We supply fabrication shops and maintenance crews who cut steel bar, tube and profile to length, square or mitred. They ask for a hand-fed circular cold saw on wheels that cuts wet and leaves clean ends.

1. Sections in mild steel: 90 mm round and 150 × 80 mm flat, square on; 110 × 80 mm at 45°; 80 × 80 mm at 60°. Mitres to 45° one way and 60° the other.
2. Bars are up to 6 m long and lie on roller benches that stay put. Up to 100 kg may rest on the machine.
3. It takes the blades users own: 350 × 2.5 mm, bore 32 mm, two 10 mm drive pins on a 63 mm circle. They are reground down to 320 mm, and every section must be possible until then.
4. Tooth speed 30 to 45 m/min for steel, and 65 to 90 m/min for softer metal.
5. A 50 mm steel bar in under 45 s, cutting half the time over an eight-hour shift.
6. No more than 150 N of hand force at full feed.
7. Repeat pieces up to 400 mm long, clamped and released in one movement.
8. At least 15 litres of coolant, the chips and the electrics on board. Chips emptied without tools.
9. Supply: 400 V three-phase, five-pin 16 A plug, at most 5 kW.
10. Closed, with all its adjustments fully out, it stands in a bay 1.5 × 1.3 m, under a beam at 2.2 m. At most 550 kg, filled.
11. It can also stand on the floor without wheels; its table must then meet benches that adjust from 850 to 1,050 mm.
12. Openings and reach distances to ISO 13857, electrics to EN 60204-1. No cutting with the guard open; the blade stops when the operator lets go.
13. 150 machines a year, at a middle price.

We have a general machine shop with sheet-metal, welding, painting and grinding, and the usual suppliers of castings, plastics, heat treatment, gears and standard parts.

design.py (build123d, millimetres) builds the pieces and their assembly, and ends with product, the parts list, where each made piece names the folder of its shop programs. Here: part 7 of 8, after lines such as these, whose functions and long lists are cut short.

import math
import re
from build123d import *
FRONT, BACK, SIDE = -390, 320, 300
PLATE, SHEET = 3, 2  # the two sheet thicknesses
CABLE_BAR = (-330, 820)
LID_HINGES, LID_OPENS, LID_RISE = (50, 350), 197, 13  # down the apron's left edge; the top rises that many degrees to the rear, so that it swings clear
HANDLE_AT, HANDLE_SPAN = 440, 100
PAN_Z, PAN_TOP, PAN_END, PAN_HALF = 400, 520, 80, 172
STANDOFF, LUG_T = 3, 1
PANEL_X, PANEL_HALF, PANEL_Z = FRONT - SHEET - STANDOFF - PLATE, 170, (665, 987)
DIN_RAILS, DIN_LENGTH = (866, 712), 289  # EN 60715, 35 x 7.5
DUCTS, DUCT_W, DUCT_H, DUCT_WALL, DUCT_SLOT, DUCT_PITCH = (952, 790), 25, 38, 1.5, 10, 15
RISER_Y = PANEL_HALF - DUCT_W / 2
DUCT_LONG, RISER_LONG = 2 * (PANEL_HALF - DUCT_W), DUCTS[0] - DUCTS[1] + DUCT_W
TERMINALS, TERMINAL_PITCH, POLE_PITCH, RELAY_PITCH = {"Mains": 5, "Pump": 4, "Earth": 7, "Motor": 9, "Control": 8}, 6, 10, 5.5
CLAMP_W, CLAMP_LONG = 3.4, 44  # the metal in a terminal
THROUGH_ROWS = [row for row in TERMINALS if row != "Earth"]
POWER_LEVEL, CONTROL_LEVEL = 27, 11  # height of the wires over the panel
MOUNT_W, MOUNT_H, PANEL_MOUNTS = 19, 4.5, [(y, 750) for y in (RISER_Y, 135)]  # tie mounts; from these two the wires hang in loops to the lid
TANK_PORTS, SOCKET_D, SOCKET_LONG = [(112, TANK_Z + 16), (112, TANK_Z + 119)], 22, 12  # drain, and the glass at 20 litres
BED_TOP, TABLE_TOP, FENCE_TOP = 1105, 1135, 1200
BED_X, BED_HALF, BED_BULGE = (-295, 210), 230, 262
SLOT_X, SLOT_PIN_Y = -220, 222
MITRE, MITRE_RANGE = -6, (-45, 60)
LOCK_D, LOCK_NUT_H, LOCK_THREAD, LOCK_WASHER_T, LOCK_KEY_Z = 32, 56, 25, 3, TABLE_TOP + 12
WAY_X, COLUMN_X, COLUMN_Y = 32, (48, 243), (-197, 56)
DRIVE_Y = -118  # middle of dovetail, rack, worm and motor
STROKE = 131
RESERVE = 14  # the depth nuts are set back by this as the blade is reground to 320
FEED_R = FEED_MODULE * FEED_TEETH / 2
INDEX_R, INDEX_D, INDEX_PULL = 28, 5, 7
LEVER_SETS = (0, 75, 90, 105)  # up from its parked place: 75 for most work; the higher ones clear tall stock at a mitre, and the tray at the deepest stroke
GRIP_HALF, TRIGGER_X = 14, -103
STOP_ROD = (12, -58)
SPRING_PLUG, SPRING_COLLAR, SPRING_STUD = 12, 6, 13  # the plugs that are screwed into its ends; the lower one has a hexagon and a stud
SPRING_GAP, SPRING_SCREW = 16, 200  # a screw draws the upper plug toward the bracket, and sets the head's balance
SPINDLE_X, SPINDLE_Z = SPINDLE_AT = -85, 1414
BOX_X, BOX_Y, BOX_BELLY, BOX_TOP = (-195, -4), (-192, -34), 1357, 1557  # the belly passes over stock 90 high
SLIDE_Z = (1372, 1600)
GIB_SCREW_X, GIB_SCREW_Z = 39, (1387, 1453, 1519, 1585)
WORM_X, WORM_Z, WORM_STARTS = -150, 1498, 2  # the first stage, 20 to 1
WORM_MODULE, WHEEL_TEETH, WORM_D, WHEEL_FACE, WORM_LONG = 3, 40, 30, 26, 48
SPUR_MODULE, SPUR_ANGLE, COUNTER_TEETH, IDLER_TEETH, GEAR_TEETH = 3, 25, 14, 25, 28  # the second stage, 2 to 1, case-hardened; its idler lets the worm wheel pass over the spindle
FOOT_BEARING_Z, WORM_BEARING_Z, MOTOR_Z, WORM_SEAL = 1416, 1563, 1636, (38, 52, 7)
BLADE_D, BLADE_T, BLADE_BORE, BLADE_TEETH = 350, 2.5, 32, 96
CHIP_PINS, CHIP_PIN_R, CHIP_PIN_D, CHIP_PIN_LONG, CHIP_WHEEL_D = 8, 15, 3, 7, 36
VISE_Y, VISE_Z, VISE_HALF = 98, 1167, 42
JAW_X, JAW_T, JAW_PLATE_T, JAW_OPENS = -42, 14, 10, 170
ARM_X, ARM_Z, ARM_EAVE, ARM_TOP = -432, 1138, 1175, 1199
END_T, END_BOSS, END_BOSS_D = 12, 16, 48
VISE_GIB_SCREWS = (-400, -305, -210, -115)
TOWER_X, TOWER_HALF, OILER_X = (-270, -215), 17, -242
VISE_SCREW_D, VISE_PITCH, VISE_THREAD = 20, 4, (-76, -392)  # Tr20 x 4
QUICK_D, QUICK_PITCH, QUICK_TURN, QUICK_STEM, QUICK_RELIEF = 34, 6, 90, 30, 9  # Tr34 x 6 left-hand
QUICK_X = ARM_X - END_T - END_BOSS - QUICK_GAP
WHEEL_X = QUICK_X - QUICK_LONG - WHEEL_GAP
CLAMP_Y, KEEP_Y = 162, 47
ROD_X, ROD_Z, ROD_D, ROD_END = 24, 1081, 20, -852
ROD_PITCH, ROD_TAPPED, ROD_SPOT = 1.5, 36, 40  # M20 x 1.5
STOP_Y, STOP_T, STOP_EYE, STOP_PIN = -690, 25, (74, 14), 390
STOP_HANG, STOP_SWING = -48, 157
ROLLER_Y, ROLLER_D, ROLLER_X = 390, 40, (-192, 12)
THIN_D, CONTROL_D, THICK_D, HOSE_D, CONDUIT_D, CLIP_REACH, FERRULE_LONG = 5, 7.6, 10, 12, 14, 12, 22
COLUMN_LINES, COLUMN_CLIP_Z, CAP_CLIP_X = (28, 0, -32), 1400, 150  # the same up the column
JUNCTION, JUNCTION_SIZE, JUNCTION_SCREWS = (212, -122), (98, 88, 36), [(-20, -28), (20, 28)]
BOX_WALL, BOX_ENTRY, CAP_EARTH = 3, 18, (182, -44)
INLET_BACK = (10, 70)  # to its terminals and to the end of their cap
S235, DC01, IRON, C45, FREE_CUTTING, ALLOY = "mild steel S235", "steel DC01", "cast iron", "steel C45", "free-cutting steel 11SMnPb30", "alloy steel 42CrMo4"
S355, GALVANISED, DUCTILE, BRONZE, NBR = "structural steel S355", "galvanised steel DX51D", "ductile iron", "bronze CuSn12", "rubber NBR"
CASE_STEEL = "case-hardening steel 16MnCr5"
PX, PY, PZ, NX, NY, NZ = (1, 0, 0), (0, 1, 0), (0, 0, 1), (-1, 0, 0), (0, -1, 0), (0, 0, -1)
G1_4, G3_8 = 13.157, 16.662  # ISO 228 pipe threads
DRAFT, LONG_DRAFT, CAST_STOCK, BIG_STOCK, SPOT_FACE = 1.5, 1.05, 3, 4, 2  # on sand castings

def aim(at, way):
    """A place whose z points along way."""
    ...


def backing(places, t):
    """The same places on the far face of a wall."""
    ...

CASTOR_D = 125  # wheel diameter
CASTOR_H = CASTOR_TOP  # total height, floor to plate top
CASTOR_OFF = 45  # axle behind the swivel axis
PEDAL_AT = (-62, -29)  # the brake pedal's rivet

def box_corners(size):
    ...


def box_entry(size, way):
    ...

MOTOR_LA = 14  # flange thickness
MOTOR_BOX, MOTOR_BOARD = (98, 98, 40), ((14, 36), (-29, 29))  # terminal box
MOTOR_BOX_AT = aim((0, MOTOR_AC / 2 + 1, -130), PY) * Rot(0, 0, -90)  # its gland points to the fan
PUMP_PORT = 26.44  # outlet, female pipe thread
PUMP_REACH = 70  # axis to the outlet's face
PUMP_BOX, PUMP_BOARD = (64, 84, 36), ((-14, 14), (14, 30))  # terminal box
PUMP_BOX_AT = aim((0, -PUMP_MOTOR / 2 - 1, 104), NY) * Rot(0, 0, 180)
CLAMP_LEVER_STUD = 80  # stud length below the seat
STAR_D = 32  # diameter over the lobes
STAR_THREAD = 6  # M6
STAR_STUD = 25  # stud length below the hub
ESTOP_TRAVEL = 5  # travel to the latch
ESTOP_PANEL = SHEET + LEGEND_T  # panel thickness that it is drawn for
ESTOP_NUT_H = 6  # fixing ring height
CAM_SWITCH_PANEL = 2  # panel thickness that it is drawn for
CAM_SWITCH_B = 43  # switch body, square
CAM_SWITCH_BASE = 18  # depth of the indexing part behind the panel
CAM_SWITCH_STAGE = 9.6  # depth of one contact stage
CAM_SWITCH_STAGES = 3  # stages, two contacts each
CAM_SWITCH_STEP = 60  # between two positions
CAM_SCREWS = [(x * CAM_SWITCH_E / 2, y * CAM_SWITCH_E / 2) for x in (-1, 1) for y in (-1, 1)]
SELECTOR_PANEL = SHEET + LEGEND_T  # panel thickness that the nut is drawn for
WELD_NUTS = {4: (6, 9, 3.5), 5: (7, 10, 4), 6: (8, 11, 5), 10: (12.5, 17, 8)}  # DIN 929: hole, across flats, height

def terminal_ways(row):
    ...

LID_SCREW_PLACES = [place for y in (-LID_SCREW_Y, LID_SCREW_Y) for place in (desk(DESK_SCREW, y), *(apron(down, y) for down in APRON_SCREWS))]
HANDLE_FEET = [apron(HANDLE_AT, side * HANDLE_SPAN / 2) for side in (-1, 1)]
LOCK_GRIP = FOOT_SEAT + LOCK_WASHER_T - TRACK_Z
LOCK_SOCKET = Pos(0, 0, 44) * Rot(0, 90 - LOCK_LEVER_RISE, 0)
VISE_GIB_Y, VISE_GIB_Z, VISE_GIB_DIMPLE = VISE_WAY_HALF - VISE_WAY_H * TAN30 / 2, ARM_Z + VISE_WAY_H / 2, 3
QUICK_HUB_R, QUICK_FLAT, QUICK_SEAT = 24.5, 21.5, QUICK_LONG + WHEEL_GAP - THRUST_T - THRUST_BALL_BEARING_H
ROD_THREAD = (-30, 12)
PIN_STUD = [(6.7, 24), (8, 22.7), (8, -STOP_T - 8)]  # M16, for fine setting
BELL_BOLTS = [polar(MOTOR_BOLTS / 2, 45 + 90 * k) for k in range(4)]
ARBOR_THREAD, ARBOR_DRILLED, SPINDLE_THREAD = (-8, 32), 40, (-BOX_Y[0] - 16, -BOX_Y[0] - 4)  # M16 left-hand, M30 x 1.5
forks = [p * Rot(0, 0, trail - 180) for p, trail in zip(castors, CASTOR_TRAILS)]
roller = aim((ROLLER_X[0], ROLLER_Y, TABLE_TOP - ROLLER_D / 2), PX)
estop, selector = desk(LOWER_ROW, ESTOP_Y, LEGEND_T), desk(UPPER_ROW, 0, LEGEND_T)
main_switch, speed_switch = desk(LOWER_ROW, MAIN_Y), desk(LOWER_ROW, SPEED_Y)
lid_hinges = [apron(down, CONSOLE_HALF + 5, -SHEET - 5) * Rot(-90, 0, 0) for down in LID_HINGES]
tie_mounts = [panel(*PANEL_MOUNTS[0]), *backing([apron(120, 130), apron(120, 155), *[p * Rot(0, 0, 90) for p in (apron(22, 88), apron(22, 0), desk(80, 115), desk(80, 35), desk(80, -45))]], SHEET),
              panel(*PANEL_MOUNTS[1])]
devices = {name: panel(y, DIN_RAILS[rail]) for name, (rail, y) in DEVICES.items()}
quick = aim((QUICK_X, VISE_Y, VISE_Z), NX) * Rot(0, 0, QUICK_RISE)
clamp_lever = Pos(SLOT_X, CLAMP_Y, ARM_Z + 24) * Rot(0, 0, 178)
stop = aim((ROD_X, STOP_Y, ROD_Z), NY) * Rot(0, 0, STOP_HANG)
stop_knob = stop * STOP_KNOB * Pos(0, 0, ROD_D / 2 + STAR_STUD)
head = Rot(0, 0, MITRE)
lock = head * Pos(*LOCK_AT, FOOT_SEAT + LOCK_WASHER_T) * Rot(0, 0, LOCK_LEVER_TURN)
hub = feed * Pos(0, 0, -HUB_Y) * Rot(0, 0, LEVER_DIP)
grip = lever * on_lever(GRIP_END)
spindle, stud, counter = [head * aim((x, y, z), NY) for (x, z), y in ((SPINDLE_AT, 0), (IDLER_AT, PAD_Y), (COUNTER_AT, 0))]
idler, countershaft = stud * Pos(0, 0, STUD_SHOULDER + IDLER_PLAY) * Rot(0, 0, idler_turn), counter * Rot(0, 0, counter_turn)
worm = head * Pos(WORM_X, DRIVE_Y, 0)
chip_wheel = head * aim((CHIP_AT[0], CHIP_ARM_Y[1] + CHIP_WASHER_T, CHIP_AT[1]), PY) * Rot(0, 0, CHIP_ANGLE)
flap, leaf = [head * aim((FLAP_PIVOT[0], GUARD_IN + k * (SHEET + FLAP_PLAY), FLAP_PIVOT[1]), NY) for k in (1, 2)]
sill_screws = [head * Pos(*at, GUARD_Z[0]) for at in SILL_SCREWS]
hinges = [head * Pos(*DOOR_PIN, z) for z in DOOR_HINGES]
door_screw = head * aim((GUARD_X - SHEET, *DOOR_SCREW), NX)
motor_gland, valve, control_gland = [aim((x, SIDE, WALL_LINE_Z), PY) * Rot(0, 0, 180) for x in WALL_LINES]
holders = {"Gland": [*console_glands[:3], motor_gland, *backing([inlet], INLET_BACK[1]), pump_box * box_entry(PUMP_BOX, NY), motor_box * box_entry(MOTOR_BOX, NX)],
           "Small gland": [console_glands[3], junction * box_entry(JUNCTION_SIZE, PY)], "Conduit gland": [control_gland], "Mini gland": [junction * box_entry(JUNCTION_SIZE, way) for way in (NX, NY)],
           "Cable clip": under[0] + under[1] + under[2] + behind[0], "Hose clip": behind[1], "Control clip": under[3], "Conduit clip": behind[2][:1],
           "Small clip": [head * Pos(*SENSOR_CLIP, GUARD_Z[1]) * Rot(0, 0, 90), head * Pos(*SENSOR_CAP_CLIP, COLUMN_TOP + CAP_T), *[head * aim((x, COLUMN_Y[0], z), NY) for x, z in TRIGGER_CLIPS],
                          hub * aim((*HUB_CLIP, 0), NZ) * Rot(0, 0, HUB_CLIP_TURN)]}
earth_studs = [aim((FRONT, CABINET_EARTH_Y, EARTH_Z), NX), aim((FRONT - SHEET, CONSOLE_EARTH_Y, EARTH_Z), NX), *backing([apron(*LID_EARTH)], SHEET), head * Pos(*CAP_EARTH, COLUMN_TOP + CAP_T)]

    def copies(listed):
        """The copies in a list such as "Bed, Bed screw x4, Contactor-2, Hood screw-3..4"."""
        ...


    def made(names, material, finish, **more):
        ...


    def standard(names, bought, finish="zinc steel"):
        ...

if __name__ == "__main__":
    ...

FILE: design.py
    def unit(bought, *parts):
        """Each part is (names, material, finish, grams, threads...)."""
        return {name: {"bought": bought, "material": material, "finish": finish, "grams": grams, **({"threads": threads} if threads else {})}
                for names, material, finish, grams, *threads in parts for name in names.split(", ")}

    def male(d, pitch, z0, z1, at=(0, 0), **more):
        return {"male": True, "d": d, "pitch": pitch, "from": [*at, z0], "to": [*at, z1], **more}

    def female(*sizes, **more):
        return {**male(*sizes, **more), "male": False}

    def tapped(d, pitch, place, z0, z1):
        return {"male": False, "d": d, "pitch": pitch, "from": point(place, 0, 0, z0), "to": point(place, 0, 0, z1)}

    def point(place, *xyz):
        return [round(v, 4) for v in (place * Pos(*xyz)).position]

    def along(place, *xyz):
        return [round(v, 7) for v in (place * Pos(*xyz)).position - place.position]

    def joint(name, kind, on, place, span=None, **more):
        """It moves the body of its name, about or along z of the place."""
        return {"name": name, "type": kind, "on": on, "moves": name, "at": point(place, 0, 0, 0), "axis": along(place, *PZ), **({"range": list(span)} if span else {}), **more}

    def meets(name, at, listed):
        return {"joint": name, "at": at, "between": copies(listed)}

    def joined(how, listed, other):
        return [[copy, base, how] for base in copies(other) for copy in copies(listed)]

    def put(listed, way=None, travel=None, **more):
        return {"put": [listed] if listed[0] == "@" else copies(listed), **({"from": list(way), "travel": travel} if way else {}), **more}

    def group(name, *steps):
        return {"group": name, "steps": list(steps)}

    def head_path(*moves):
        return [along(head, *move) for move in moves]

    def end(name, place, by="ferrule", pitch=TERMINAL_PITCH):
        """The wires leave along z of the place, in a row along its x."""
        return {"on": copies(name)[0], "by": by, "at": point(place, 0, 0, 0), "out": along(place, *PZ), **({"row": along(place, *PX), "pitch": pitch} if by == "ferrule" else {})}

    def clamp_end(name, high, side, pitch=TERMINAL_PITCH, x=0, level=POWER_LEVEL):
        """On the upper (1) or lower (-1) face of a rail device."""
        return end(name, devices[name] * aim((x, -side * high / 2, level), (0, -side, 0)), pitch=pitch)

    def pins(place, points):
        return {"pins": {str(k + 1): point(place, *pin) for k, pin in enumerate(points)}}

    def terminal_end(row, side=-1, ways=slice(None)):
        mouths = [(way.position.X, -side * CLAMP_LONG / 2, POWER_LEVEL) for way in terminal_ways(row)[ways]]
        return {**clamp_end(f"{row} terminals", CLAMP_LONG, side, x=(mouths[0][0] + mouths[-1][0]) / 2), **pins(devices[f"{row} terminals"], mouths)}

    def switch_end(name, place, side, ways):
        stages = [-CAM_SWITCH_PANEL - CAM_SWITCH_BASE - (k + 0.5) * CAM_SWITCH_STAGE for k in range(CAM_SWITCH_STAGES)]
        screws = [(side * CAM_SWITCH_B / 2, row * CAM_SWITCH_B / 4, z) for row in (1, -1) for z in stages][:ways]
        middle = [sum(values) / ways for values in zip(*screws)]
        return {**end(name, place * aim(middle, (side, 0, 0))), **pins(place, screws)}

    def earth_end(k, out):
        return {"on": f"Earth stud-{k}", "by": "ring M6", "at": point(earth_studs[k - 1], 0, 0, STANDOFF), "out": list(out), "row": along(earth_studs[k - 1], *PZ)}

    def cores(listed, amps):
        return [[net, str(k + 1), str(k + 1), colour, 0 if net in ("N", "PE") else amps] for k, (net, colour) in enumerate(core.split() for core in listed.split(", "))]

    def line(name, kind, d, start, finish, via, wires=None, ties=None, conduit=()):
        """One cable or hose, led through the clips and glands that via names."""
        holds = dict(ties or {})
        for copy in [step for step in via if isinstance(step, str) and step not in holds]:
            piece, number = copy.split("-")
            place, at, way = holders[piece][int(number) - 1], *(((CONDUIT_D if copy in conduit else d) / 2 + 1, PY) if "clip" in piece else (8, PZ))
            holds[copy] = {"by": copy, "at": point(place, 0, 0, at), "along": along(place, *way)}
        runs = [["start", *via, "finish"]]
        if conduit:
            first, last = map(via.index, conduit)
            runs = [["start", *via[:2]], {"via": via[1:first + 1], "cover": "sleeve"},  # from its gland over the cap's edge
                    {"via": via[first:last + 1], "cover": "conduit 10"}, [*via[last:], "finish"]]
        return {"name": name, "after": WIRED_AFTER, "ends": {"start": start, "finish": finish}, "holds": holds, "runs": runs,
                "cables": [{"kind": kind, "d": d, "from": "start", "to": "finish", **({"cores": wires} if wires else {})}]}

    def bar_tie(y, d):
        return {"bar": {"tie": f"Cable bar-{1 + (y > 0)}", "at": [CABLE_BAR[0] + (PLATE + d) / 2 + 0.1, y, CABLE_BAR[1]], "along": list(PZ)}}

    def over_cap(k):
        """An arch over the cap's rear edge."""
        return [point(head, x, COLUMN_LINES[k], z) for x, z in ((205, 1660), (245, 1654), (266, 1608))]

    def link(nets, start, finish, size, amps):
        """Wires side by side, from the pins named onward."""
        (a, first), (b, other) = start.split("."), finish.split(".")
        return [[net, f"{a}.{int(first) + k}", f"{b}.{int(other) + k}", size, amps] for k, net in enumerate(nets.split())]

    def loom(name, level, side, riser, rows, lid, wires):
        """Single wires in both cross ducts, joined by a length in the riser on that side. A row lists (name, end, y of its slot, length from there, points) for one duct.

        The panel is wired on the bench; the switches and the stud on the lid are connected as it hangs open."""
        x, ends, holds, runs, roots = PANEL_X - level, {}, {}, [], []
        for z, row in zip(DUCTS, rows):
            slots, fork = sorted({branch[2] for branch in row}, key=lambda y: -side * y), None
            for y in slots:
                branches = [branch for branch in row if branch[2] == y]
                if y != slots[-1] or len(branches) > 1:
                    last, fork = fork, f"fork {len(holds) + 1}"
                    holds[fork] = {"at": [x, y + side * FORK_LEAD, z], "along": list(PY)}
                    if last:
                        runs.append({"via": [last, abs(holds[last]["at"][1] - holds[fork]["at"][1]), fork], "dressed": True})
                    else:
                        roots.append(fork)
                for key, to, _, length, *points in branches:
                    ends[key] = to
                    runs.append({"via": [fork, abs(holds[fork]["at"][1] - y) + length, [x, y, z], *points, key], "dressed": True})
        runs.append(dressed(roots[0], riser, *[[x, side * RISER_Y, z] for z in DUCTS], roots[1]) | ({"in": "Riser duct-2"} if side > 0 else {}))
        lead, tie = lid["lead"]
        runs.append(dressed(roots[1] if side > 0 else fork, lead, [x, lid["holds"][tie]["at"][1], DUCTS[1]], tie))
        return {"name": name, "after": "Contactor-3", "ends": ends | lid["ends"], "holds": holds | lid["holds"], "runs": runs + lid["runs"], "wires": wires}

    def drop(key, to):
        """Straight from the nearest duct, less the ferrule and what the bend saves."""
        return key, to, round(to["at"][1] / DUCT_PITCH) * DUCT_PITCH, min(abs(to["at"][2] - z) for z in DUCTS) - 7

    def ties(high, *mounts):
        return {f"tie {k}": {"tie": f"Tie mount-{k}", "at": point(tie_mounts[k - 1], 0, 0, MOUNT_H + high), "along": along(tie_mounts[k - 1], *PY)} for k in mounts}

    def dressed(*via):
        return {"via": list(via), "dressed": True}

    FORK_LEAD = 14
    WIRED_AFTER = "Earth washer-1"
    POWER_WIRE, EARTH_WIRE, CONTROL_WIRE = "1.5 mm2 black", "1.5 mm2 green-yellow", "0.75 mm2 600 V"
    GREY, ORANGE, ANTHRACITE, BLACK, DARK = "#c5c9c8 paint", "#e6350e paint", "#22262a paint", "blackened steel", "#3a3934 paint"
    RACE, NYLON, PALE = ("bearing steel 100Cr6", "ground steel"), ("PA6", "black plastic"), ("PA6", "grey plastic")
    fore, aft, right, left = [along(head, *way) for way in (NX, PX, NY, PY)]
    off_desk, into_desk, off_apron, into_apron = [along(place, *way) for place in (estop, HANDLE_FEET[0]) for way in (PZ, NZ)]
    FEED_TURN = math.degrees(STROKE / FEED_R)
    JAW_TRAVEL = (-JAW_OPENS - JAW_X, -JAW_X)
    VISE_TRAVEL = (15 - SLOT_PIN_Y - KEEP_Y, SLOT_PIN_Y - 15 - CLAMP_Y)
    MITRE_TRAVEL = [limit - MITRE for limit in MITRE_RANGE]
    LEVER_UP = {"lever.slide": INDEX_PULL, "lever.turn": -LEVER_SETS[1]}  # the lever is let in again once it is turned up
    LID_UNDONE = {f"lid screw {k + 1}": 5400 for k in range(len(LID_SCREW_PLACES))}
    CASTOR_NAMES = ("Castor {}-1", "Castor {}-2", "Brake castor {}-1", "Brake castor {}-2")

    def weld_nuts(names, d, pitch, grams):
        return unit(f"hexagon weld nut DIN 929 M{d}", (names, S235, "steel", grams, female(d, pitch, -0.5, WELD_NUTS[d][2])))

    def box_threads(place, size, *glands):
        return [*[tapped(4, 0.7, place * Pos(*corner, size[2]), 0, -10) for corner in box_corners(size)], *[tapped(d, 1.5, place * box_entry(size, way), 0, -BOX_WALL) for way, d in glands]]

    def cam_switch(name, bought, *more):
        return unit(bought, (f"{name} plate", *NYLON, 12), (f"{name} face", "ABS", "white plastic", 2), (f"{name} knob", *NYLON, 10), *more,
                    (f"{name} body", *NYLON, 78, *[female(4, 0.7, -2, -14, at) for at in CAM_SCREWS]))

    product = {
        "name": "Vertical-column cold saw 350",
        "yearly": 150,
        "pieces": {
            **made("Trolley side, Trolley end, Castor pad", S235, DARK),
            **made("Cabinet floor, Cabinet right, Cabinet left, Cabinet front, Cabinet back, Track pad, Cover strip, Bed bearer, Drawer runner, Chute, Cable bar, Tank guide, Tank skid, Rear cover, Roller bracket, Tank lid", S235, GREY),
            **made("Tray", S235, ORANGE, inside=GREY),
            **made("Tank, Tank baffle, Tank handle, Hood front, Hood back, Hood hatch, Hood roof, Hood tab", DC01, GREY),
            **made("Drawer pan, Drawer front, Drawer cheek, Console body, Console floor, Console frame, Console lid", DC01, ANTHRACITE),
            **made("Mounting plate", GALVANISED, "zinc steel"), **made("Console seal", "foam", "black rubber"),
            **made("Guard wall, Guard rim, Guard stay, Guard nose, Guard brow, Guard cheek, Guard flap, Guard leaf, Guard door, Door sill, Skirt bar", DC01, ORANGE), **made("Splash skirt", NBR, "black rubber"),
            **made("Turntable, Column, Gearbox lid, Motor lantern", IRON, GREY), **made("Fence", DUCTILE, GREY),
            **made("Vise arm", IRON, GREY, threads=[tapped(6, 1, aim((x, VISE_HALF, VISE_GIB_Z), NY), 1, 12) for x in VISE_GIB_SCREWS]),
            **made("Gear housing", IRON, GREY, threads=[female(12, 1.75, SLIDE_Z[1], SLIDE_Z[1] - 22, STOP_ROD), *[tapped(8, 1.25, aim((GIB_SCREW_X, BOX_Y[0], z), PY), 0, 18) for z in GIB_SCREW_Z]]),
            **made("Bed", IRON, GREY, threads=[tapped(ROD_D, ROD_PITCH, aim((ROD_X, -BED_HALF, ROD_Z), PY), SPOT_FACE, ROD_TAPPED)]),
            **made("Vise block", DUCTILE, GREY, threads=[tapped(VISE_SCREW_D, VISE_PITCH, aim((0, 0, VISE_Z), PX), *TOWER_X)]),
            **made("Vise end plate", C45, "steel", threads=[{**tapped(QUICK_D, QUICK_PITCH, aim((ARM_X, 0, VISE_Z), NX), 0, END_T + END_BOSS), "left": True}]),
            **made("Quick hub", S235, BLACK, threads=[male(QUICK_D, QUICK_PITCH, -QUICK_RELIEF, -QUICK_STEM, left=True)]),
            **made("Vise screw", C45, "steel", threads=[male(VISE_SCREW_D, VISE_PITCH, *VISE_THREAD)]),
            **made("Stop rod", C45, BLACK, threads=[male(ROD_D, ROD_PITCH, *ROD_THREAD[::-1])]),
            **made("Stop arm", S235, BLACK, threads=[female(16, 2, 0, -STOP_T, STOP_EYE)]),
            **made("Stop pin", ALLOY, BLACK, threads=[male(16, 2, PIN_STUD[0][1], PIN_STUD[-1][1])]),
            **made("Lock bolt", C45, BLACK, threads=[male(16, 2, LOCK_GRIP - 2, LOCK_GRIP + LOCK_THREAD - 2)]),
            **made("Lock nut", C45, BLACK, threads=[female(16, 2, 0, LOCK_THREAD), tapped(12, 1.75, LOCK_SOCKET, 0, 16)]),
            **made("Lock lever", ALLOY, "steel", threads=[male(12, 1.75, 0, 18)]),
            **made("Quick lever, Bar clamp, Chip wheel block, Chip wheel arm", S235, BLACK), **made("Feed lever", S355, BLACK),

            **made("Spring bracket, Lever hub", S235, GREY), **made("Column cap", S355, GREY),
            **made("Spring cup, Bearing cover, Clamp spacer", FREE_CUTTING, BLACK),
            **made("Pivot keeper, Lock washer, Screw collar, Vise gib, Feed shaft, Rack, Pinion, Wheel hub, Spindle spacer, Blade flange", C45, "steel"),
            **made("Gib", IRON, "steel"), **made("Column way, Index disc", C45, BLACK),
            **made("Spindle", ALLOY, "ground steel", threads=[male(30, 1.5, *SPINDLE_THREAD), female(16, 2, *ARBOR_THREAD, left=True)]),
            **made("Worm, Idler stud", ALLOY, "ground steel"), **made("Countershaft, Idler gear, Spindle gear", CASE_STEEL, "steel"), **made("Jaw plate", ALLOY, BLACK), **made("Chip wheel", ALLOY, "steel"),
            **made("Worm wheel", BRONZE, "bronze"), **made("Way wiper, Lid gasket", NBR, "black rubber"), **made("Wiper retainer, Guard sill, Guard shutter", DC01, BLACK), **made("Sill guide", S235, ORANGE),
            **made("Index spring, Sill spring", "spring steel", "zinc steel"),
            **standard("Castor bolt", "ISO4017 M8x12"), **standard("Motor bolt, Lantern screw", "ISO4017 M8x25"), **standard("Spring screw", f"ISO4017 M8x{SPRING_SCREW}"), **standard("Spring lock nut", "ISO4035 M8"),
            **standard("Floor bolt", "ISO4017 M10x16"), **standard("Bar clamp bolt", "ISO4017 M10x25"), **standard("Keeper bolt", "ISO4017 M12x30 with locking patch"),
            **standard("Rail screw, Duct screw", "ISO7380 M4x6"), **standard("Clip screw, Column clip screw, Hub clip screw, Grip screw", "ISO7380 M4x8"), **standard("Skirt screw", "ISO7380 M4x10 with locking patch"),
            **standard("Switch screw, Sensor screw, Motor box screw, Pump box screw, Junction lid screw", "ISO7380 M4x12"),
            **standard("Junction box screw", "ISO4762 M5x12"), **standard("Inlet screw", "ISO4762 M5x16"), **standard("Tank screw, Hatch screw, Shutter screw", "ISO7380 M5x10"), **standard("Console lid screw", "ISO7380 M5x12", BLACK),
            **standard("Rear cover screw, Console screw, Handle screw", "ISO7380 M6x12"), **standard("Cover screw", "ISO7380 M6x16", BLACK),
            **standard("Roller screw, Guard screw, Hood screw", "ISO7380 M8x16"),
            **standard("Handwheel screw", "ISO4762 M6x12"), **standard("Roller bracket screw, Rack screw", "ISO4762 M6x16"), **standard("Jaw screw", "ISO4762 M6x16", BLACK), **standard("Pump screw", "ISO4762 M6x20"), **standard("Cup screw", "ISO4762 M8x20"),
            **standard("Stay screw", "ISO4762 M8x12"), **standard("Cup washer", "ISO7089 M8"), **standard("Swivel washer", "ISO7089 M10"),
            **standard("End plate screw, Chip block screw", "ISO4762 M8x25", BLACK), **standard("Gearbox lid screw", "ISO4762 M8x30"), **standard("Cap screw", "ISO4762 M8x35"),
            **standard("Guide screw", "ISO4762 M8x45"), **standard("Fence screw", "ISO4762 M8x100 class 12.9", BLACK), **standard("Bracket screw, Way screw", "ISO4762 M10x25", BLACK),
            **standard("Toe screw", "ISO4762 M10x35 class 10.9"), **standard("Column screw", "ISO4762 M12x45"), **standard("Bed screw", "ISO4762 M12x80"),
            **standard("Vise gib screw", "ISO4026 M6x20"), **standard("Lock bolt screw", "ISO4026 M6x25 with locking patch"), **standard("Gib screw", "ISO4026 M8x35"),
            **standard("Vise gib nut", "ISO4032 M6"), **standard("Stop pin nut", "ISO4035 M16", BLACK), **standard("Gib nut", "ISO4032 M8"), **standard("Depth nut", "ISO4032 M12"),
            **standard("Stop rod nut", "ISO4035 M20x1.5", BLACK), **standard("Depth rod nut", "ISO4035 M12"), **standard("Chip axle nut", "ISO4035 M6", BLACK), **standard("Flap nut", "ISO7040 M5 stainless", "steel"),
            **standard("Wiper screw", "ISO7380 M4x12 with locking patch", BLACK), **standard("Flap pivot", "STUD M5x16"), **standard("Sill nut", "ISO7040 M6", BLACK),
            **standard("Cover O-ring", "ORING 59x2", "black rubber"), **standard("Lantern O-ring", "ORING 80x2", "black rubber"), **standard("Bed O-ring", "ORING 18x2.5", "black rubber"), **standard("Lid dowel, Fence dowel", "ISO2338 6x24"),
            **standard("Rack dowel", "ISO2338 8x16"), **standard("Slot pin", "ISO2338 8x30"), **standard("Column dowel", "ISO2338 8x24"), **standard("Drive pin", "ISO2338 10x24"),
            **standard("Depth rod", "ROD M12x230"), **standard("Chip block dowel", "ISO2338 6x14"), **standard("Chip axle washer", "ISO7089 M6"),
            **weld_nuts("Skirt nut, Magnet nut", 4, 0.7, 1.1), **weld_nuts("Inlet nut, Tank nut, Hatch nut, Console lid nut", 5, 0.8, 1.7), **weld_nuts("Console nut, Pump nut, Door nut", 6, 1, 2.5), **weld_nuts("Trolley nut", 10, 1.5, 9.6),
            **unit("weld stud M6 x 16, ISO 13918 PT, steel 4.8, copper plated", ("Plate stud, Earth stud", S235, "copper", 3, male(6, 1, 2, 16))),
            **unit("serrated flange nut M6, class 8, zinc plated, DIN 6923", ("Plate nut, Earth nut", "zinc steel", "zinc steel", 3.8, female(6, 1, 0, 6))),
            **unit("spacer washer 8 x 14 x 3, brass", ("Plate spacer, Earth washer", "brass", "brass", 2.6)),
            **unit("spring pin ISO 8752 5 x 26", ("Collar pin", "spring steel", BLACK, 2.6)),
            **unit("parallel key DIN6885 A 5 x 5 x 25", ("Handwheel key", C45, "steel", 5)), **unit("thick washer DIN 7349 M6", ("Handwheel washer", "zinc steel", "zinc steel", 4.6)),
            **unit("spring pin ISO 8752 6 x 30", ("Lever pin", "spring steel", BLACK, 4.1)), **unit("spring pin ISO 8752 8 x 50", ("Pinion pin", "spring steel", BLACK, 12)),
            **unit("spring pin ISO 8752 8 x 45", ("Disc pin", "spring steel", BLACK, 11)),
            **unit("straight grease nipple DIN 71412 A, M10 x 1", ("Table nipple, Slide nipple", "zinc steel", "zinc steel", 6.5, male(10, 1, 0, -5.5))), **unit("tab washer MB6", ("Tab washer", "steel", "steel", 8)),
            **unit("support washer DIN 988 20 x 28 x 2, hardened", ("Thrust washer", "spring steel", "steel", 4.7)), **unit("ball oiler DIN 3410 F 6, to drive in", ("Vise oiler", "brass", "brass", 1.2)),
            **unit("swivel castor 125 x 45, plate 100 x 85, 200 kg", ("Castor plate", "zinc steel", "zinc steel", 304), ("Castor fork", "zinc steel", DARK, 513), ("Castor wheel", "rubber", "black rubber", 430)),
            **unit("swivel castor with brake, 125 x 45, plate 100 x 85, 200 kg", ("Brake castor plate", "zinc steel", "zinc steel", 304), ("Brake castor fork", "zinc steel", DARK, 513),
                   ("Brake castor wheel", "rubber", "black rubber", 430), ("Brake castor pedal", "zinc steel", DARK, 70)),
            **unit("conveyor roller 40 x 204, shaft 12 tapped M8", ("Roller tube", "zinc steel", "zinc steel", 480),
                   ("Roller axle", "zinc steel", "zinc steel", 170, female(8, 1.25, 0, 16), female(8, 1.25, ROLLER_X[1] - ROLLER_X[0] - 16, ROLLER_X[1] - ROLLER_X[0]))),
            **unit("hole plug 25, flat head", ("Tray plug", *PALE, 2)), **unit("hole plug 22, flat head", ("Cabinet plug", *PALE, 2)),
            **unit("hole plug 25, raised head", ("Console plug", *NYLON, 4)), **unit("blanking plug 22", ("Blanking plug", *NYLON, 3)),
            **unit("bow handle, 100 centres, M6", ("Drawer handle", *NYLON, 45, *[female(6, 1, 0, 13, (side * HANDLE_SPAN / 2, 0)) for side in (-1, 1)])),
            **unit("fixed handle DIN 39, M10", ("Swivel handle", *NYLON, 70, male(10, 1.5, 0, -14))),
            **unit("disc handwheel 115 with handle, bore 14", ("Handwheel", "aluminium", "black paint", 450)),
            **unit("adjustable clamping lever M12 x 80, lever 108", ("Clamping lever stud", "mild steel", BLACK, 120, male(12, 1.75, 0, -CLAMP_LEVER_STUD)), ("Clamping lever", "zinc die casting", "black paint", 205)),
            **unit("star knob 32, M6x25 stud, DIN 6336", ("Star knob", *NYLON, 9), ("Star knob stud", "zinc steel", "zinc steel", 7, male(STAR_THREAD, 1, 0, -STAR_STUD))),
            **unit("T-nut DIN 508 14, M12", ("Clamp T-nut", "steel", BLACK, 35, female(12, 1.75, -8, 8))), **unit("T-nut DIN 508 14, M8", ("Guide T-nut", "steel", BLACK, 43, female(8, 1.25, -8, 8))),
            **unit("tension spring strand without hooks, wire 5 EN 10270-1 DH, outer 60, free length 139, zinc plated; with 23 working coils 1.66 N/mm, initial tension 65 N", ("Return spring", "spring steel", "zinc steel", 740)),
            **unit("screw-in end plug for tension springs of bore 50 and wire 5, tapped M8", ("Spring plug", "zinc steel", "zinc steel", 178, female(8, 1.25, 0, SPRING_PLUG))),
            **unit("screw-in end plug for tension springs of bore 50 and wire 5, stud M8 with locking patch", ("Spring foot", "zinc steel", "zinc steel", 212, male(8, 1.25, 0, -SPRING_STUD))),
            **unit("wing screw M6 x 10, DIN 316", ("Door screw", "zinc steel", "zinc steel", 10, male(6, 1, 0, -10))),
            **unit("shoulder screw 8 x 10, M6", ("Chip wheel axle", "steel", BLACK, 10, male(6, 1, 0, -9))), **unit("shoulder screw 8 x 50, M6, ISO 7379", ("Sill screw", "steel", BLACK, 26, male(6, 1, 0, -11))),
            **unit("spacer sleeve 5.3 x 8 x 5, brass", ("Flap sleeve", "brass", "brass", 1.2)), **unit("large washer DIN 9021 M5", ("Flap washer", "zinc steel", "zinc steel", 1.4)),
            **unit("weld-on bullet hinge 10 x 60", ("Hinge pin half, Hinge cup half", "mild steel", ORANGE, 18), ("Lid hinge pin half, Lid hinge cup half", "mild steel", ANTHRACITE, 18)),
            **unit("socket screw M16 x 40, left-hand, 12.9", ("Blade screw", "steel", BLACK, 105, male(16, 2, 0, -40, left=True))), **unit("large washer DIN 9021 M8", ("Chip block washer", "zinc steel", BLACK, 6)),
            **unit("parallel key DIN6885 A 10 x 8 x 50", ("Wheel key", C45, "steel", 30)), **unit("sealing cap 52 x 7, nbr on steel", ("Sealing cap", "rubber", "black rubber", 19)),
            **unit("shim ring 30 x 42 x 1, steel, DIN 988", ("Idler shim", "spring steel", "steel", 5.3)), **unit("shim ring 42 x 52 x 1, steel, DIN 988", ("Countershaft shim", "spring steel", "steel", 5.8)),
            **unit("parallel key DIN6885 A 8 x 7 x 25", ("Rim key", C45, "steel", 10)), **unit("hardened dowel pin 5 m6 x 24, steel, ISO 8734", ("Index pin", "hardened steel, 60 HRC", "ground steel", 3.7)),
            **unit("copper sealing ring DIN 7603 A 12 x 18 x 1.5", ("Bed screw ring", "copper", "copper", 1.8)),
            **unit("shaft nut KM6", ("Spindle nut", "steel", "steel", 43, female(30, 1.5, 0, 7))),
            **unit("wrapped composite bush 60 x 65 x 40", ("Pivot bush", "steel, bronze and PTFE", "bronze", 150)), **unit("wrapped composite bush 30 x 34 x 30", ("Feed bush, Idler bush", "steel, bronze and PTFE", "bronze", 46)),
            **unit("wrapped composite bush 8 x 10 x 8", ("Chip wheel bush", "steel, bronze and PTFE", "bronze", 1.7)), **unit("hollow buffer 38 x 21 x 20, polyurethane rubber of 95 Shore A", ("Buffer", "rubber", "black rubber", 20)),
            **unit("taper roller bearing 32009 X, 45 x 75 x 20", ("Nose bearing cup", *RACE, 90), ("Nose bearing cone", *RACE, 250)),
            **unit("taper roller bearing 32206, 30 x 62 x 21.25", ("Tail bearing cup", *RACE, 92), ("Tail bearing cone", *RACE, 188)),
            **unit("taper roller bearing 30205, 25 x 52 x 16.25", ("Countershaft bearing cup", *RACE, 50), ("Countershaft bearing cone", *RACE, 100)),
            **{f"{name} circlip": {"bought": bought, "material": "spring steel", "finish": BLACK, "grams": grams, "flexible": True} for name, bought, grams in (
                ("Tail", "bore circlip DIN 472 62 x 2", 12), ("Countershaft", "bore circlip DIN 472 52 x 2", 8.8), ("Worm", "shaft circlip DIN 471 40 x 1.75", 6), ("Idler", "shaft circlip DIN 471 30 x 1.5", 3.2))},
            **unit("deep groove ball bearing 6208-2RS, 40 x 80 x 18, sealed and greased for life", ("Worm bearing outer", *RACE, 240), ("Worm bearing inner", *RACE, 130)),
            **unit("drawn cup needle bearing HK2016, 20 x 26 x 16", ("Foot bearing cup", *RACE, 10.45), ("Foot bearing needles", *RACE, 8.55)),
            **unit("thrust ball bearing 51104, 20 x 35 x 10", ("Vise bearing seat", *RACE, 14.4), ("Vise bearing balls", *RACE, 9.8), ("Vise bearing washer", *RACE, 14.8)),
            **unit("set screw M6 x 8 with nylon tip", ("Drag screw", "steel", BLACK, 1, male(6, 1, 0, -8))),
            **unit("rotary shaft seal 60 x 80 x 8, type A, nbr", ("Spindle seal", "rubber", "black rubber", 39)), **unit("rotary shaft seal 38 x 52 x 7, type A, nbr", ("Worm seal", "rubber", "black rubber", 15)),
            **unit("breather plug G3/8", ("Breather", "brass", "brass", 40, male(G3_8, 1.337, 0, -10))), **unit("oil sight glass G3/8", ("Sight glass, Tank glass", "aluminium and glass", "aluminium", 12, male(G3_8, 1.337, 0, -9))),
            **unit("screw plug DIN 906 R1/4", ("Drain plug, Gallery plug", "zinc steel", "zinc steel", 8, male(G1_4, 1.337, 0, -10))),
            **unit("screw plug DIN 906 R3/8", ("Tank drain plug, Oil filler", "brass", "brass", 15, male(G3_8, 1.337, 0, -10))),
            **unit("weld-on half socket G3/8, EN 10241", ("Tank socket", S235, GREY, 15, female(G3_8, 1.337, 0, SOCKET_LONG))),
            **unit("IEC induction motor 90L B14, pole-changing, 1.8/2.4 kW, 1400/2800 rpm, 400 V, with winding thermostats",
                   ("Motor housing", "aluminium", "grey paint", 13200, *[female(8, 1.25, 0, -MOTOR_LA, at) for at in BELL_BOLTS], *box_threads(MOTOR_BOX_AT, MOTOR_BOX, (NX, 20))),
                   ("Motor cowl", "mild steel", "black paint", 450), ("Motor shaft", C45, "steel", 1350)),
            **unit("HSS circular saw blade 350 x 2.5 x 32, 96 teeth", ("Blade", "high-speed steel", "steel", 1850)),
            **unit("coolant immersion pump 25 L/min, 120 deep, 90 W, 400 V",
                   ("Coolant pump", "cast iron and aluminium", "grey paint", 3800, tapped(PUMP_PORT, 1.814, aim((PUMP_REACH, 0, 16 + PUMP_PORT / 2), NX), 0, 14), *box_threads(PUMP_BOX_AT, PUMP_BOX, (NY, 20)))),
            **unit("lid 98 x 98 with gasket", ("Motor box lid", "aluminium", "grey paint", 75)), **unit("lid 64 x 84 with gasket", ("Pump box lid", "aluminium", "grey paint", 42)),
            **unit("lid 98 x 88 with gasket", ("Junction lid", *PALE, 29)),
            **unit("hose tail G3/4 x 8", ("Pump hose tail", "brass", "brass", 95, male(PUMP_PORT, 1.814, 0, -12))), **unit("hose tail G1/4 x 8", ("Coolant nozzle", "brass", "brass", 25, male(G1_4, 1.337, 0, -8))),
            **unit("pipe nut DIN 431 G1/4", ("Nozzle nut, Valve nut", "brass", "brass", 5, female(G1_4, 1.337, 0, 5))),
            **unit("emergency stop backing disc 60", ("Emergency stop disc", "PVC", "yellow plastic", 2)), **unit("legend holder 30 x 50", ("Legend plate", *NYLON, 2)),
            **unit("emergency stop button 22 mm, conical 38 mm head, pull release, 2 NC", ("Emergency stop body", *NYLON, 14, male(22, 1.5, -13, -0.5)), ("Emergency stop head", "PA6", "red plastic", 14),
                   ("Emergency stop nut", *PALE, 4, female(22, 1.5, -ESTOP_PANEL - ESTOP_NUT_H, -ESTOP_PANEL)), ("Emergency stop contacts", *PALE, 28)),
            **unit("selector switch 22 mm, 0-1, maintained, 1 NO, 24 V", ("Coolant selector head", *NYLON, 12, male(22, 1.5, -2, -16)), ("Coolant selector handle", *NYLON, 7),
                   ("Coolant selector nut", *PALE, 2.5, female(22, 1.5, -SELECTOR_PANEL - 5, -SELECTOR_PANEL)), ("Coolant selector contacts", *PALE, 20)),
            **cam_switch("Main switch", "main switch 400 V 16 A, 3-pole, rotary 0-1, lockable, 48 x 48", ("Main switch hasp", "PA6", "red plastic", 1)),
            **cam_switch("Speed switch", "pole-changing switch 400 V 16 A, Dahlander, 8 contacts, rotary 1-0-2, 48 x 48"),
            **unit("motor protection breaker 4 to 6.3 A, 400 V, DIN rail", ("Motor breaker", *PALE, 290)), **unit("motor protection breaker 0.25 to 0.4 A, 400 V, DIN rail", ("Pump breaker", *PALE, 260)),
            **unit("contactor 3-pole 9 A with 1 NC mirror contact, coil 24 V DC, DIN rail", ("Contactor", *PALE, 220)), **unit("power supply 400 V to 24 V DC, 60 W, DIN rail", ("Control supply", *PALE, 250)),
            **unit("safety relay 24 V, two channels with cross-fault detection, feedback loop, 2 NO, DIN rail", ("Safety relay", *PALE, 130)), **unit("self-adhesive cable tie mount 19 x 19", ("Tie mount", *PALE, 1)),
            **unit("fuse holder 2-pole with 10 x 38 fuses 2 A, DIN rail", ("Control fuse holder", *PALE, 120)),
            **{name: entry for row in THROUGH_ROWS for name, entry in
               unit(f"row of {TERMINALS[row]} terminals 2.5 mm2, DIN rail", (f"{row} terminals", *PALE, 4 * TERMINALS[row]), (f"{row} terminal clamp", "brass", "brass", 5)).items()},
            **unit("row of 6 earth terminals 2.5 mm2, commoned, DIN rail", ("Earth terminals", "PA6", "green plastic", 24), ("Earth terminal bar", "brass", "brass", 66)), **unit("end bracket 5 wide, DIN rail", ("Rail end stop", *PALE, 6)),
            **unit(f"slotted wiring duct 25 x 40, {DUCT_LONG} long", ("Cross duct", "PVC", "grey plastic", 38)), **unit(f"wiring duct 25 x 40, {RISER_LONG} long", ("Riser duct", "PVC", "grey plastic", 33)),
            **unit(f"duct cover 25, {DUCT_LONG} long", ("Cross duct cover", "PVC", "grey plastic", 17)), **unit(f"duct cover 25, {RISER_LONG} long", ("Riser duct cover", "PVC", "grey plastic", 11)),
            **unit("CEE panel inlet 16 A, 400 V, five pins, with rear cap", ("Mains inlet", "PA6", "red plastic", 100, female(20, 1.5, -INLET_BACK[1], 5 - INLET_BACK[1])), ("Mains inlet pin", "brass", "brass", 11)),
            **unit("coded magnetic safety door switch 40 x 26 x 12, 2 NC, 24 V 0.4 A", ("Door sensor", *NYLON, 30)), **unit("coded magnet 40 x 26 x 12", ("Door magnet", *NYLON, 25)),
            **standard("Magnet screw", "ISO7380 M4x16 with locking patch"),
            **unit("bulkhead ball valve G1/4 with two 8 mm hose tails", ("Coolant valve body", "brass", "brass", 110, male(G1_4, 1.337, 0, -10)), ("Coolant valve handle", *NYLON, 4)),
            **unit("junction box 98 x 88 x 36 with terminal block", ("Junction box", *PALE, 120, *box_threads(Pos(), JUNCTION_SIZE, (PY, 16), (NX, 12), (NY, 12)))),
            **unit("P-clip 5, M4", ("Small clip", *NYLON, 0.5)), **unit("P-clip 8, M4", ("Control clip", *NYLON, 0.5)),
            **unit("P-clip 14, M4", ("Conduit clip", *NYLON, 1)), **unit("straight fitting M20 x 1.5 for corrugated conduit 10", ("Conduit gland", *PALE, 8, male(20, 1.5, 0, -9))),
            **unit("crimp ferrule for hose 8 x 12, 22 long, brass", ("Hose ferrule", "brass", "brass", 4)),
            **unit("P-clip 10, M4", ("Cable clip", *NYLON, 0.7)), **unit("P-clip 12, M4", ("Hose clip", *NYLON, 0.8)),
            **unit(f"DIN rail 35 x 7.5, {DIN_LENGTH} long", ("Mounting rail", "zinc steel", "zinc steel", 100)),
            **unit("cable gland M20 x 1.5", ("Gland", *PALE, 10, male(20, 1.5, 0, -9))), **unit("cable gland M16 x 1.5", ("Small gland", *PALE, 7, male(16, 1.5, 0, -9))),
            **unit("cable gland M12 x 1.5", ("Mini gland", *PALE, 4, male(12, 1.5, 0, -9))),
            **unit("gland lock nut M20 x 1.5", ("Gland nut", *PALE, 2, female(20, 1.5, 0, 5))), **unit("gland lock nut M16 x 1.5", ("Small gland nut", *PALE, 1.5, female(16, 1.5, 0, 5))),
            **unit("grip with hold-to-run trigger switch, 24 V, 1 changeover, for 22 tube", ("Trigger grip", *NYLON, 110), ("Trigger", *NYLON, 5)),
        },
        "bodies": {
            "frame": [],
            **{f"castor {k + 1}": [name.format("fork")] for k, name in enumerate(CASTOR_NAMES)},
            **{f"pedal {k}": [f"Brake castor pedal-{k}"] for k in (1, 2)},
            **{f"wheel {k + 1}": [name.format("wheel")] for k, name in enumerate(CASTOR_NAMES)},
            "roller": copies("Roller tube"),
            "coolant valve": copies("Coolant valve handle"),
            "drawer": copies("Drawer pan, Drawer front, Drawer cheek x2, Drawer handle, Handle screw x2"),
            "console lid": copies("Console lid, Lid hinge cup half x2, Blanking plug x3, Tie mount-2..8, Earth stud-3, Earth washer-3, Earth nut-3, Emergency stop disc, Emergency stop body, Emergency stop nut, "
                                  "Emergency stop contacts, Legend plate, Coolant selector head, Coolant selector nut, Coolant selector contacts, Main switch plate, Main switch body, Main switch face, "
                                  "Speed switch plate, Speed switch body, Speed switch face, Switch screw x8"),
            **{name: [f"Console lid screw-{k + 1}"] for k, name in enumerate(LID_UNDONE)},
            "emergency stop": copies("Emergency stop head"),
            "coolant selector": copies("Coolant selector handle"),
            "main switch": copies("Main switch knob, Main switch hasp"),
            "speed switch": copies("Speed switch knob"),
            "vise": copies("Vise block, Clamp T-nut, Clamp spacer, Guide T-nut, Guide screw"),
            "vise clamp": copies("Clamping lever stud, Clamping lever"),
            "jaw": copies("Vise arm, Jaw plate, Jaw screw x2, Vise oiler, Vise gib, Vise gib screw x4, Vise gib nut x4, Vise end plate, End plate screw x2, Drag screw, Bar clamp, Bar clamp bolt"),
            "quick lever": copies("Quick hub, Quick lever, Thrust washer, Vise bearing seat"),
            "vise bearing": copies("Vise bearing balls"),
            "handwheel": copies("Vise screw, Vise bearing washer, Screw collar, Collar pin, Handwheel, Handwheel key, Handwheel washer, Handwheel screw"),
            "length stop": copies("Stop arm, Stop pin, Stop pin nut x2"),
            "stop knob": copies("Star knob, Star knob stud"),
            "mitre": copies("Turntable, Pivot keeper, Keeper bolt, Column dowel x2, Column, Column way, Way screw x5, Column screw x4, Lock bolt, Lock bolt screw, Lock washer, Swivel washer, Swivel handle, Column cap, Cap screw x4, Spring bracket, Bracket screw x4, "
                            "Spring screw x2, Spring lock nut x2, Spring plug x2, Return spring x2, Feed bush x2, Guard wall, Guard rim, Guard nose, Guard brow, Guard cheek, Guard stay, Stay screw x2, Guard screw x2, Coolant nozzle, Hose ferrule-4, Nozzle nut, Flap pivot, "
                            "Flap sleeve, Flap washer, Flap nut, Junction box, Junction box screw x2, Junction lid, Junction lid screw x4, Small gland-2, Mini gland x2, Earth stud-4, Earth washer-4, Earth nut-4, "
                            "Cable clip-7..8, Hose clip x2, Conduit clip-1, Small clip x4, Column clip screw x9, Door sensor, Sensor screw x2, "
                            "Sill guide x2, Sill spring x2, Hinge pin half x2, Door nut, Hood front, Hood back, Hood roof, Hood tab, Hood screw x4, Hood hatch, Hatch screw x4, Hatch nut x4"),
            "mitre lock": copies("Lock nut, Lock lever"),
            "feed": copies("Feed shaft, Pinion, Pinion pin, Index disc, Disc pin, Spring cup, Index spring, Cup washer, Cup screw"),
            "lever": copies("Lever hub, Index pin x2, Feed lever, Lever pin, Trigger grip, Grip screw, Small clip-5, Hub clip screw"),
            "trigger": copies("Trigger"),
            "head": copies("Gear housing, Gib, Gib screw x4, Gib nut x4, Rack, Rack dowel, Rack screw x2, Depth rod, Depth rod nut, Buffer, Depth nut x2, Gearbox lid, Gearbox lid screw x4, Spring foot x2, Oil filler, Breather, Sight glass, "
                           "Drain plug, Spindle seal, Nose bearing cup, Tail circlip, Tail bearing cup, Bearing cover, Cover screw x4, Foot bearing cup, Foot bearing needles, Worm bearing outer, Worm seal, Motor lantern, "
                           "Idler stud, Idler shim, Idler circlip, Countershaft bearing cup x2, Countershaft shim x2, Countershaft circlip x2, Sealing cap x2, Guard shutter, Shutter screw x2, "
                           "Lantern screw x4, Motor housing, Motor cowl, Motor box lid, Motor box screw x4, Gland-7, Motor bolt x4, "
                           "Slide nipple, Gallery plug, Way wiper, Wiper retainer, Wiper screw x4, Lid dowel x2, Lid gasket, Cover O-ring, Lantern O-ring, "
                           "Chip wheel block, Chip wheel arm, Chip block washer, Chip block screw, Chip block dowel, Chip wheel axle, Chip axle washer, Chip axle nut"),
            "spindle": copies("Spindle, Nose bearing cone, Tail bearing cone, Tab washer, Spindle nut, Spindle gear, Spindle spacer, Drive pin x2, Blade, Blade flange, Blade screw"),
            "idler": copies("Idler gear, Idler bush"),
            "countershaft": copies("Countershaft, Countershaft bearing cone x2, Wheel key x2, Wheel hub, Rim key x2, Worm wheel"),
            "motor": copies("Worm, Worm bearing inner, Worm circlip, Motor shaft"),
            "chip wheel": copies("Chip wheel, Chip wheel bush"),
            "sill": copies("Guard sill, Sill screw x2, Sill nut x2"),
            "flap": copies("Guard flap"),
            "leaf": copies("Guard leaf"),
            "door": copies("Guard door, Door sill, Hinge cup half x2, Splash skirt, Skirt bar, Skirt screw x3, Skirt nut x3, Door magnet, Magnet screw x2, Magnet nut x2"),
            "door screw": copies("Door screw"),
        },
        "joins": [
            *joined("weld", "Trolley end x2", "Trolley side x2"), *joined("weld", "Castor pad-1, Castor pad-3, Trolley nut-1, Trolley nut-3", "Trolley side-1"),
            *joined("weld", "Castor pad-2, Castor pad-4, Trolley nut-2, Trolley nut-4", "Trolley side-2"),
            *joined("weld", "Cabinet floor, Cabinet front, Cabinet back, Bed bearer x2, Tray", "Cabinet right, Cabinet left"),
            *joined("weld", "Drawer runner-1", "Cabinet left"), *joined("weld", "Drawer runner-2", "Cabinet right"), *joined("weld", "Chute", "Cabinet front, Tray"),
            *joined("weld", "Drawer pan, Drawer cheek x2", "Drawer front"), *joined("weld", "Console floor, Console frame, Plate stud x4, Earth stud-2, Lid hinge pin half x2", "Console body"),
            *joined("weld", "Track pad-1, Cover strip-1, Cable bar-1", "Cabinet right"), *joined("weld", "Track pad-2, Cover strip-2, Cable bar-2", "Cabinet left"),
            *joined("weld", "Console nut x4, Earth stud-1", "Cabinet front"), *joined("weld", "Inlet nut x4", "Cabinet back"), *joined("weld", "Tank guide, Tank skid x2", "Cabinet floor"), *joined("weld", "Cable bar x2", "Chute"),
            *joined("weld", "Tank baffle, Tank handle, Tank socket x2, Tank nut x4", "Tank"), *joined("weld", "Pump nut x4", "Tank lid"), *joined("weld", "Console lid nut x6", "Console frame"), *joined("glue", "Console seal", "Console frame"),
            *joined("glue", "Tie mount-1, Tie mount-9", "Mounting plate"), *joined("glue", "Tie mount-2..8", "Console lid"),
            *joined("weld", "Earth stud-3, Lid hinge cup half x2", "Console lid"), *joined("weld", "Earth stud-4", "Column cap"), *joined("weld", "Door nut", "Guard nose"), *joined("weld", "Skirt nut x3, Magnet nut x2", "Guard door"),
            *joined("weld", "Hood front, Hood back, Hood tab", "Hood roof"), *joined("weld", "Hood front, Hatch nut x4", "Hood back"),
            *joined("weld", "Guard wall, Guard brow, Guard cheek, Guard stay", "Guard rim"), *joined("weld", "Guard nose, Guard brow, Guard stay, Sill guide x2", "Guard wall"), *joined("weld", "Guard brow", "Guard stay"),
            *joined("weld", "Hinge pin half x2", "Guard cheek"), *joined("weld", "Door sill, Hinge cup half x2", "Guard door"),
            *joined("weld", "Chip wheel arm", "Chip wheel block"), *joined("weld", "Quick lever", "Quick hub"),
            *joined("press", "Pivot bush, Slot pin x2, Fence dowel x2", "Bed"), *joined("press", "Column dowel x2", "Turntable"), *joined("press", "Feed bush x2", "Column"), *joined("press", "Pinion pin", "Pinion"),
            *joined("press", "Disc pin", "Index disc"), *joined("press", "Flap pivot", "Guard wall"),
            *joined("press", "Collar pin", "Vise screw"), *joined("press", "Index pin x2, Lever pin", "Lever hub"),
            *joined("press", "Spindle seal, Nose bearing cup, Tail bearing cup, Foot bearing cup, Idler stud, Sealing cap x2, Lid dowel x2, Rack dowel, Chip block dowel", "Gear housing"), *joined("press", "Worm seal", "Motor lantern"),
            *joined("press", "Nose bearing cone, Tail bearing cone, Drive pin x2", "Spindle"), *joined("press", "Worm wheel", "Wheel hub"),  # the rim is shrunk on hot
            *joined("press", "Worm bearing inner", "Worm"), *joined("press", "Countershaft bearing cone x2", "Countershaft"), *joined("press", "Idler bush", "Idler gear"),
            *joined("snap", "Tail circlip, Countershaft circlip x2", "Gear housing"), *joined("snap", "Worm circlip", "Worm"), *joined("snap", "Idler circlip", "Idler stud"),
            *joined("press", "Chip wheel bush", "Chip wheel"), *joined("press", "Vise oiler", "Vise arm"),
            *joined("crimp", "Hose ferrule-1", "Pump hose tail"), *joined("crimp", "Hose ferrule-2..3", "Coolant valve body"), *joined("crimp", "Hose ferrule-4", "Coolant nozzle"),  # with the hose between
            *joined("rests", "Tank", "Tank skid x2"), *joined("snap", "Tray plug", "Tray"), *joined("snap", "Cabinet plug", "Cabinet right"), *joined("snap", "Console plug", "Console body"), *joined("snap", "Blanking plug x3", "Console lid"),
            *joined("snap", "Motor breaker, Pump breaker, Control fuse holder, Safety relay, Contactor x3, Rail end stop x2", "Mounting rail-1"),
            *joined("snap", "Control supply, Mains terminals, Pump terminals, Earth terminals, Motor terminals, Control terminals, Rail end stop-3..5", "Mounting rail-2"),
            *[[f"{duct} cover-{k}", f"{duct}-{k}", "snap"] for duct in ("Cross duct", "Riser duct") for k in (1, 2)],
        ],
        "joints": [
            joint("mitre", "hinge", "frame", Pos(0, 0, BED_TOP), MITRE_TRAVEL, after={"mitre lock": 30, **LEVER_UP}, holds_by=copies("Lock bolt, Bed")),
            joint("mitre lock", "screw", "mitre", lock, (0, 30), pitch=2),  # as for vise clamp and stop knob, the turn that frees it; it unscrews further
            joint("feed", "hinge", "mitre", hub, (0, FEED_TURN), after=LEVER_UP, holds_by="hand"),
            joint("lever", "turn-slide", "feed", hub, range={"slide": [0, INDEX_PULL], "turn": [-LEVER_SETS[-1], 0]}, after={"lever.slide": INDEX_PULL}, holds_by=copies("Index pin, Index disc")),
            joint("trigger", "slide", "lever", grip * aim((TRIGGER_X, -25, 0), PY), (0, 4)),
            joint("head", "slide", "mitre", head * aim((WAY_X, DRIVE_Y, SPINDLE_Z), NZ), (0, STROKE)),
            joint("motor", "hinge", "head", worm * Pos(0, 0, WORM_BEARING_Z)),
            joint("countershaft", "hinge", "head", counter * Pos(0, 0, -DRIVE_Y)),
            joint("idler", "hinge", "head", idler),
            joint("spindle", "hinge", "head", spindle),
            joint("chip wheel", "hinge", "head", chip_wheel),
            joint("sill", "slide", "mitre", *backing(sill_screws[:1], 0), (0, RESERVE)),
            joint("flap", "hinge", "mitre", flap, (0, 25)),
            joint("leaf", "hinge", "mitre", leaf, (-11, 6)),
            joint("door screw", "screw", "mitre", door_screw, (0, 3600), pitch=1, comes_out=True),
            joint("door", "hinge", "mitre", hinges[0] * Rot(180, 0, 0), (0, 100), after={"door screw": 3600}, lifts_off=True),
            joint("vise", "slide", "frame", aim((SLOT_X, VISE_Y, BED_TOP), PY), VISE_TRAVEL, after={"vise clamp": 45, **LEVER_UP}, holds_by=copies("Clamp T-nut, Bed")),
            joint("vise clamp", "screw", "vise", clamp_lever, (0, 45), pitch=1.75),
            joint("jaw", "slide", "vise", aim((JAW_X, VISE_Y, VISE_Z), PX), JAW_TRAVEL),
            joint("quick lever", "screw", "jaw", aim((QUICK_X, VISE_Y, VISE_Z), PX), (-QUICK_TURN, 0), pitch=-QUICK_PITCH, holds_by=copies("Drag screw, Quick hub")),
            joint("handwheel", "hinge", "quick lever", aim((WHEEL_X, VISE_Y, VISE_Z), PX), [360 * limit / VISE_PITCH for limit in JAW_TRAVEL]),
            joint("vise bearing", "hinge", "quick lever", quick * Pos(0, 0, QUICK_SEAT)),
            joint("length stop", "turn-slide", "frame", stop, range={"slide": [STOP_Y + (STOP_T + STAR_D) / 2 + SIDE, STOP_Y + STOP_T - ROD_END], "turn": [0, STOP_SWING]},
                  after={"stop knob": 180, "length stop.turn": STOP_SWING}, holds_by=copies("Star knob stud, Stop rod"), comes_out=True),
            joint("stop knob", "screw", "length stop", stop_knob, (0, 180), pitch=1),
            joint("roller", "hinge", "frame", roller),
            joint("coolant valve", "hinge", "frame", valve * aim((0, 10, 18), PY), (0, 90)),
            joint("drawer", "slide", "frame", aim((FRONT, 0, PAN_Z), NX), (0, PAN_END - FRONT), comes_out=True),
            *[joint(name, "screw", "frame", place, (0, turn), pitch=0.8, comes_out=True) for (name, turn), place in zip(LID_UNDONE.items(), LID_SCREW_PLACES)],
            joint("console lid", "hinge", "frame", lid_hinges[0] * Rot(180, 0, 0), (0, LID_OPENS), after=LID_UNDONE, holds_by="hand"),  # its axis leans, so it hangs open by itself
            joint("emergency stop", "slide", "console lid", estop, (-ESTOP_TRAVEL, 0)),
            joint("coolant selector", "hinge", "console lid", selector, (-90, 0)),
            joint("main switch", "hinge", "console lid", main_switch, (-CAM_SWITCH_STEP, 0)),
            joint("speed switch", "hinge", "console lid", speed_switch, (-CAM_SWITCH_STEP, CAM_SWITCH_STEP)),
            *[joint(f"castor {k + 1}", "hinge", "frame", place) for k, place in enumerate(forks)],
            *[joint(f"wheel {k + 1}", "hinge", f"castor {k + 1}", place * aim((-CASTOR_OFF, 0, CASTOR_D / 2 - CASTOR_H), PY)) for k, place in enumerate(forks)],
            *[joint(f"pedal {k}", "hinge", f"castor {k + 2}", forks[k + 1] * aim((PEDAL_AT[0], 0, PEDAL_AT[1]), NY), (0, 8), holds_by=[f"Brake castor pedal-{k}", f"Brake castor fork-{k}"]) for k in (1, 2)],  # its toggle and shoe lie in the fork
        ],
        "stops": [
            *[meets("mitre", limit, "Lock bolt, Bed") for limit in MITRE_TRAVEL],
            meets("head", 0, "Buffer, Column cap"), meets("head", STROKE, "Depth nut, Column cap"),
            meets("sill", 0, "Guard sill, Sill guide"), meets("sill", RESERVE, "Sill screw, Sill guide"),
            meets("lever.slide", INDEX_PULL, "Lever hub, Spring cup"),
            meets("vise", VISE_TRAVEL[0], "Guide T-nut, Slot pin-1"), meets("vise", VISE_TRAVEL[1], "Clamp T-nut, Slot pin-2"),
            meets("jaw", JAW_TRAVEL[0], "Vise arm, Vise block"), meets("jaw", JAW_TRAVEL[1], "Jaw plate, Fence"),
        ],
        "couples": [
            {"follows": "head", "drive": "feed", "ratio": STROKE / FEED_TURN, "between": copies("Rack, Pinion")},
            {"follows": "countershaft", "drive": "motor", "ratio": WORM_STARTS / WHEEL_TEETH, "between": copies("Worm wheel, Worm")},
            {"follows": "idler", "drive": "countershaft", "ratio": -COUNTER_TEETH / IDLER_TEETH, "between": copies("Idler gear, Countershaft")},
            {"follows": "spindle", "drive": "idler", "ratio": -IDLER_TEETH / GEAR_TEETH, "between": copies("Spindle gear, Idler gear")},
            {"follows": "chip wheel", "drive": "spindle", "ratio": BLADE_TEETH / CHIP_PINS, "between": copies("Chip wheel, Blade")},  # it idles in the gullets and takes no torque
            {"follows": "jaw", "drive": "handwheel", "ratio": VISE_PITCH / 360, "between": copies("Vise block, Vise screw")},
        ],
        "followers": [{"joint": "flap", "between": copies("Guard flap, Gear housing"), "toward": -1}, {"joint": "leaf", "between": copies("Guard leaf, Gear housing"), "toward": 1}],
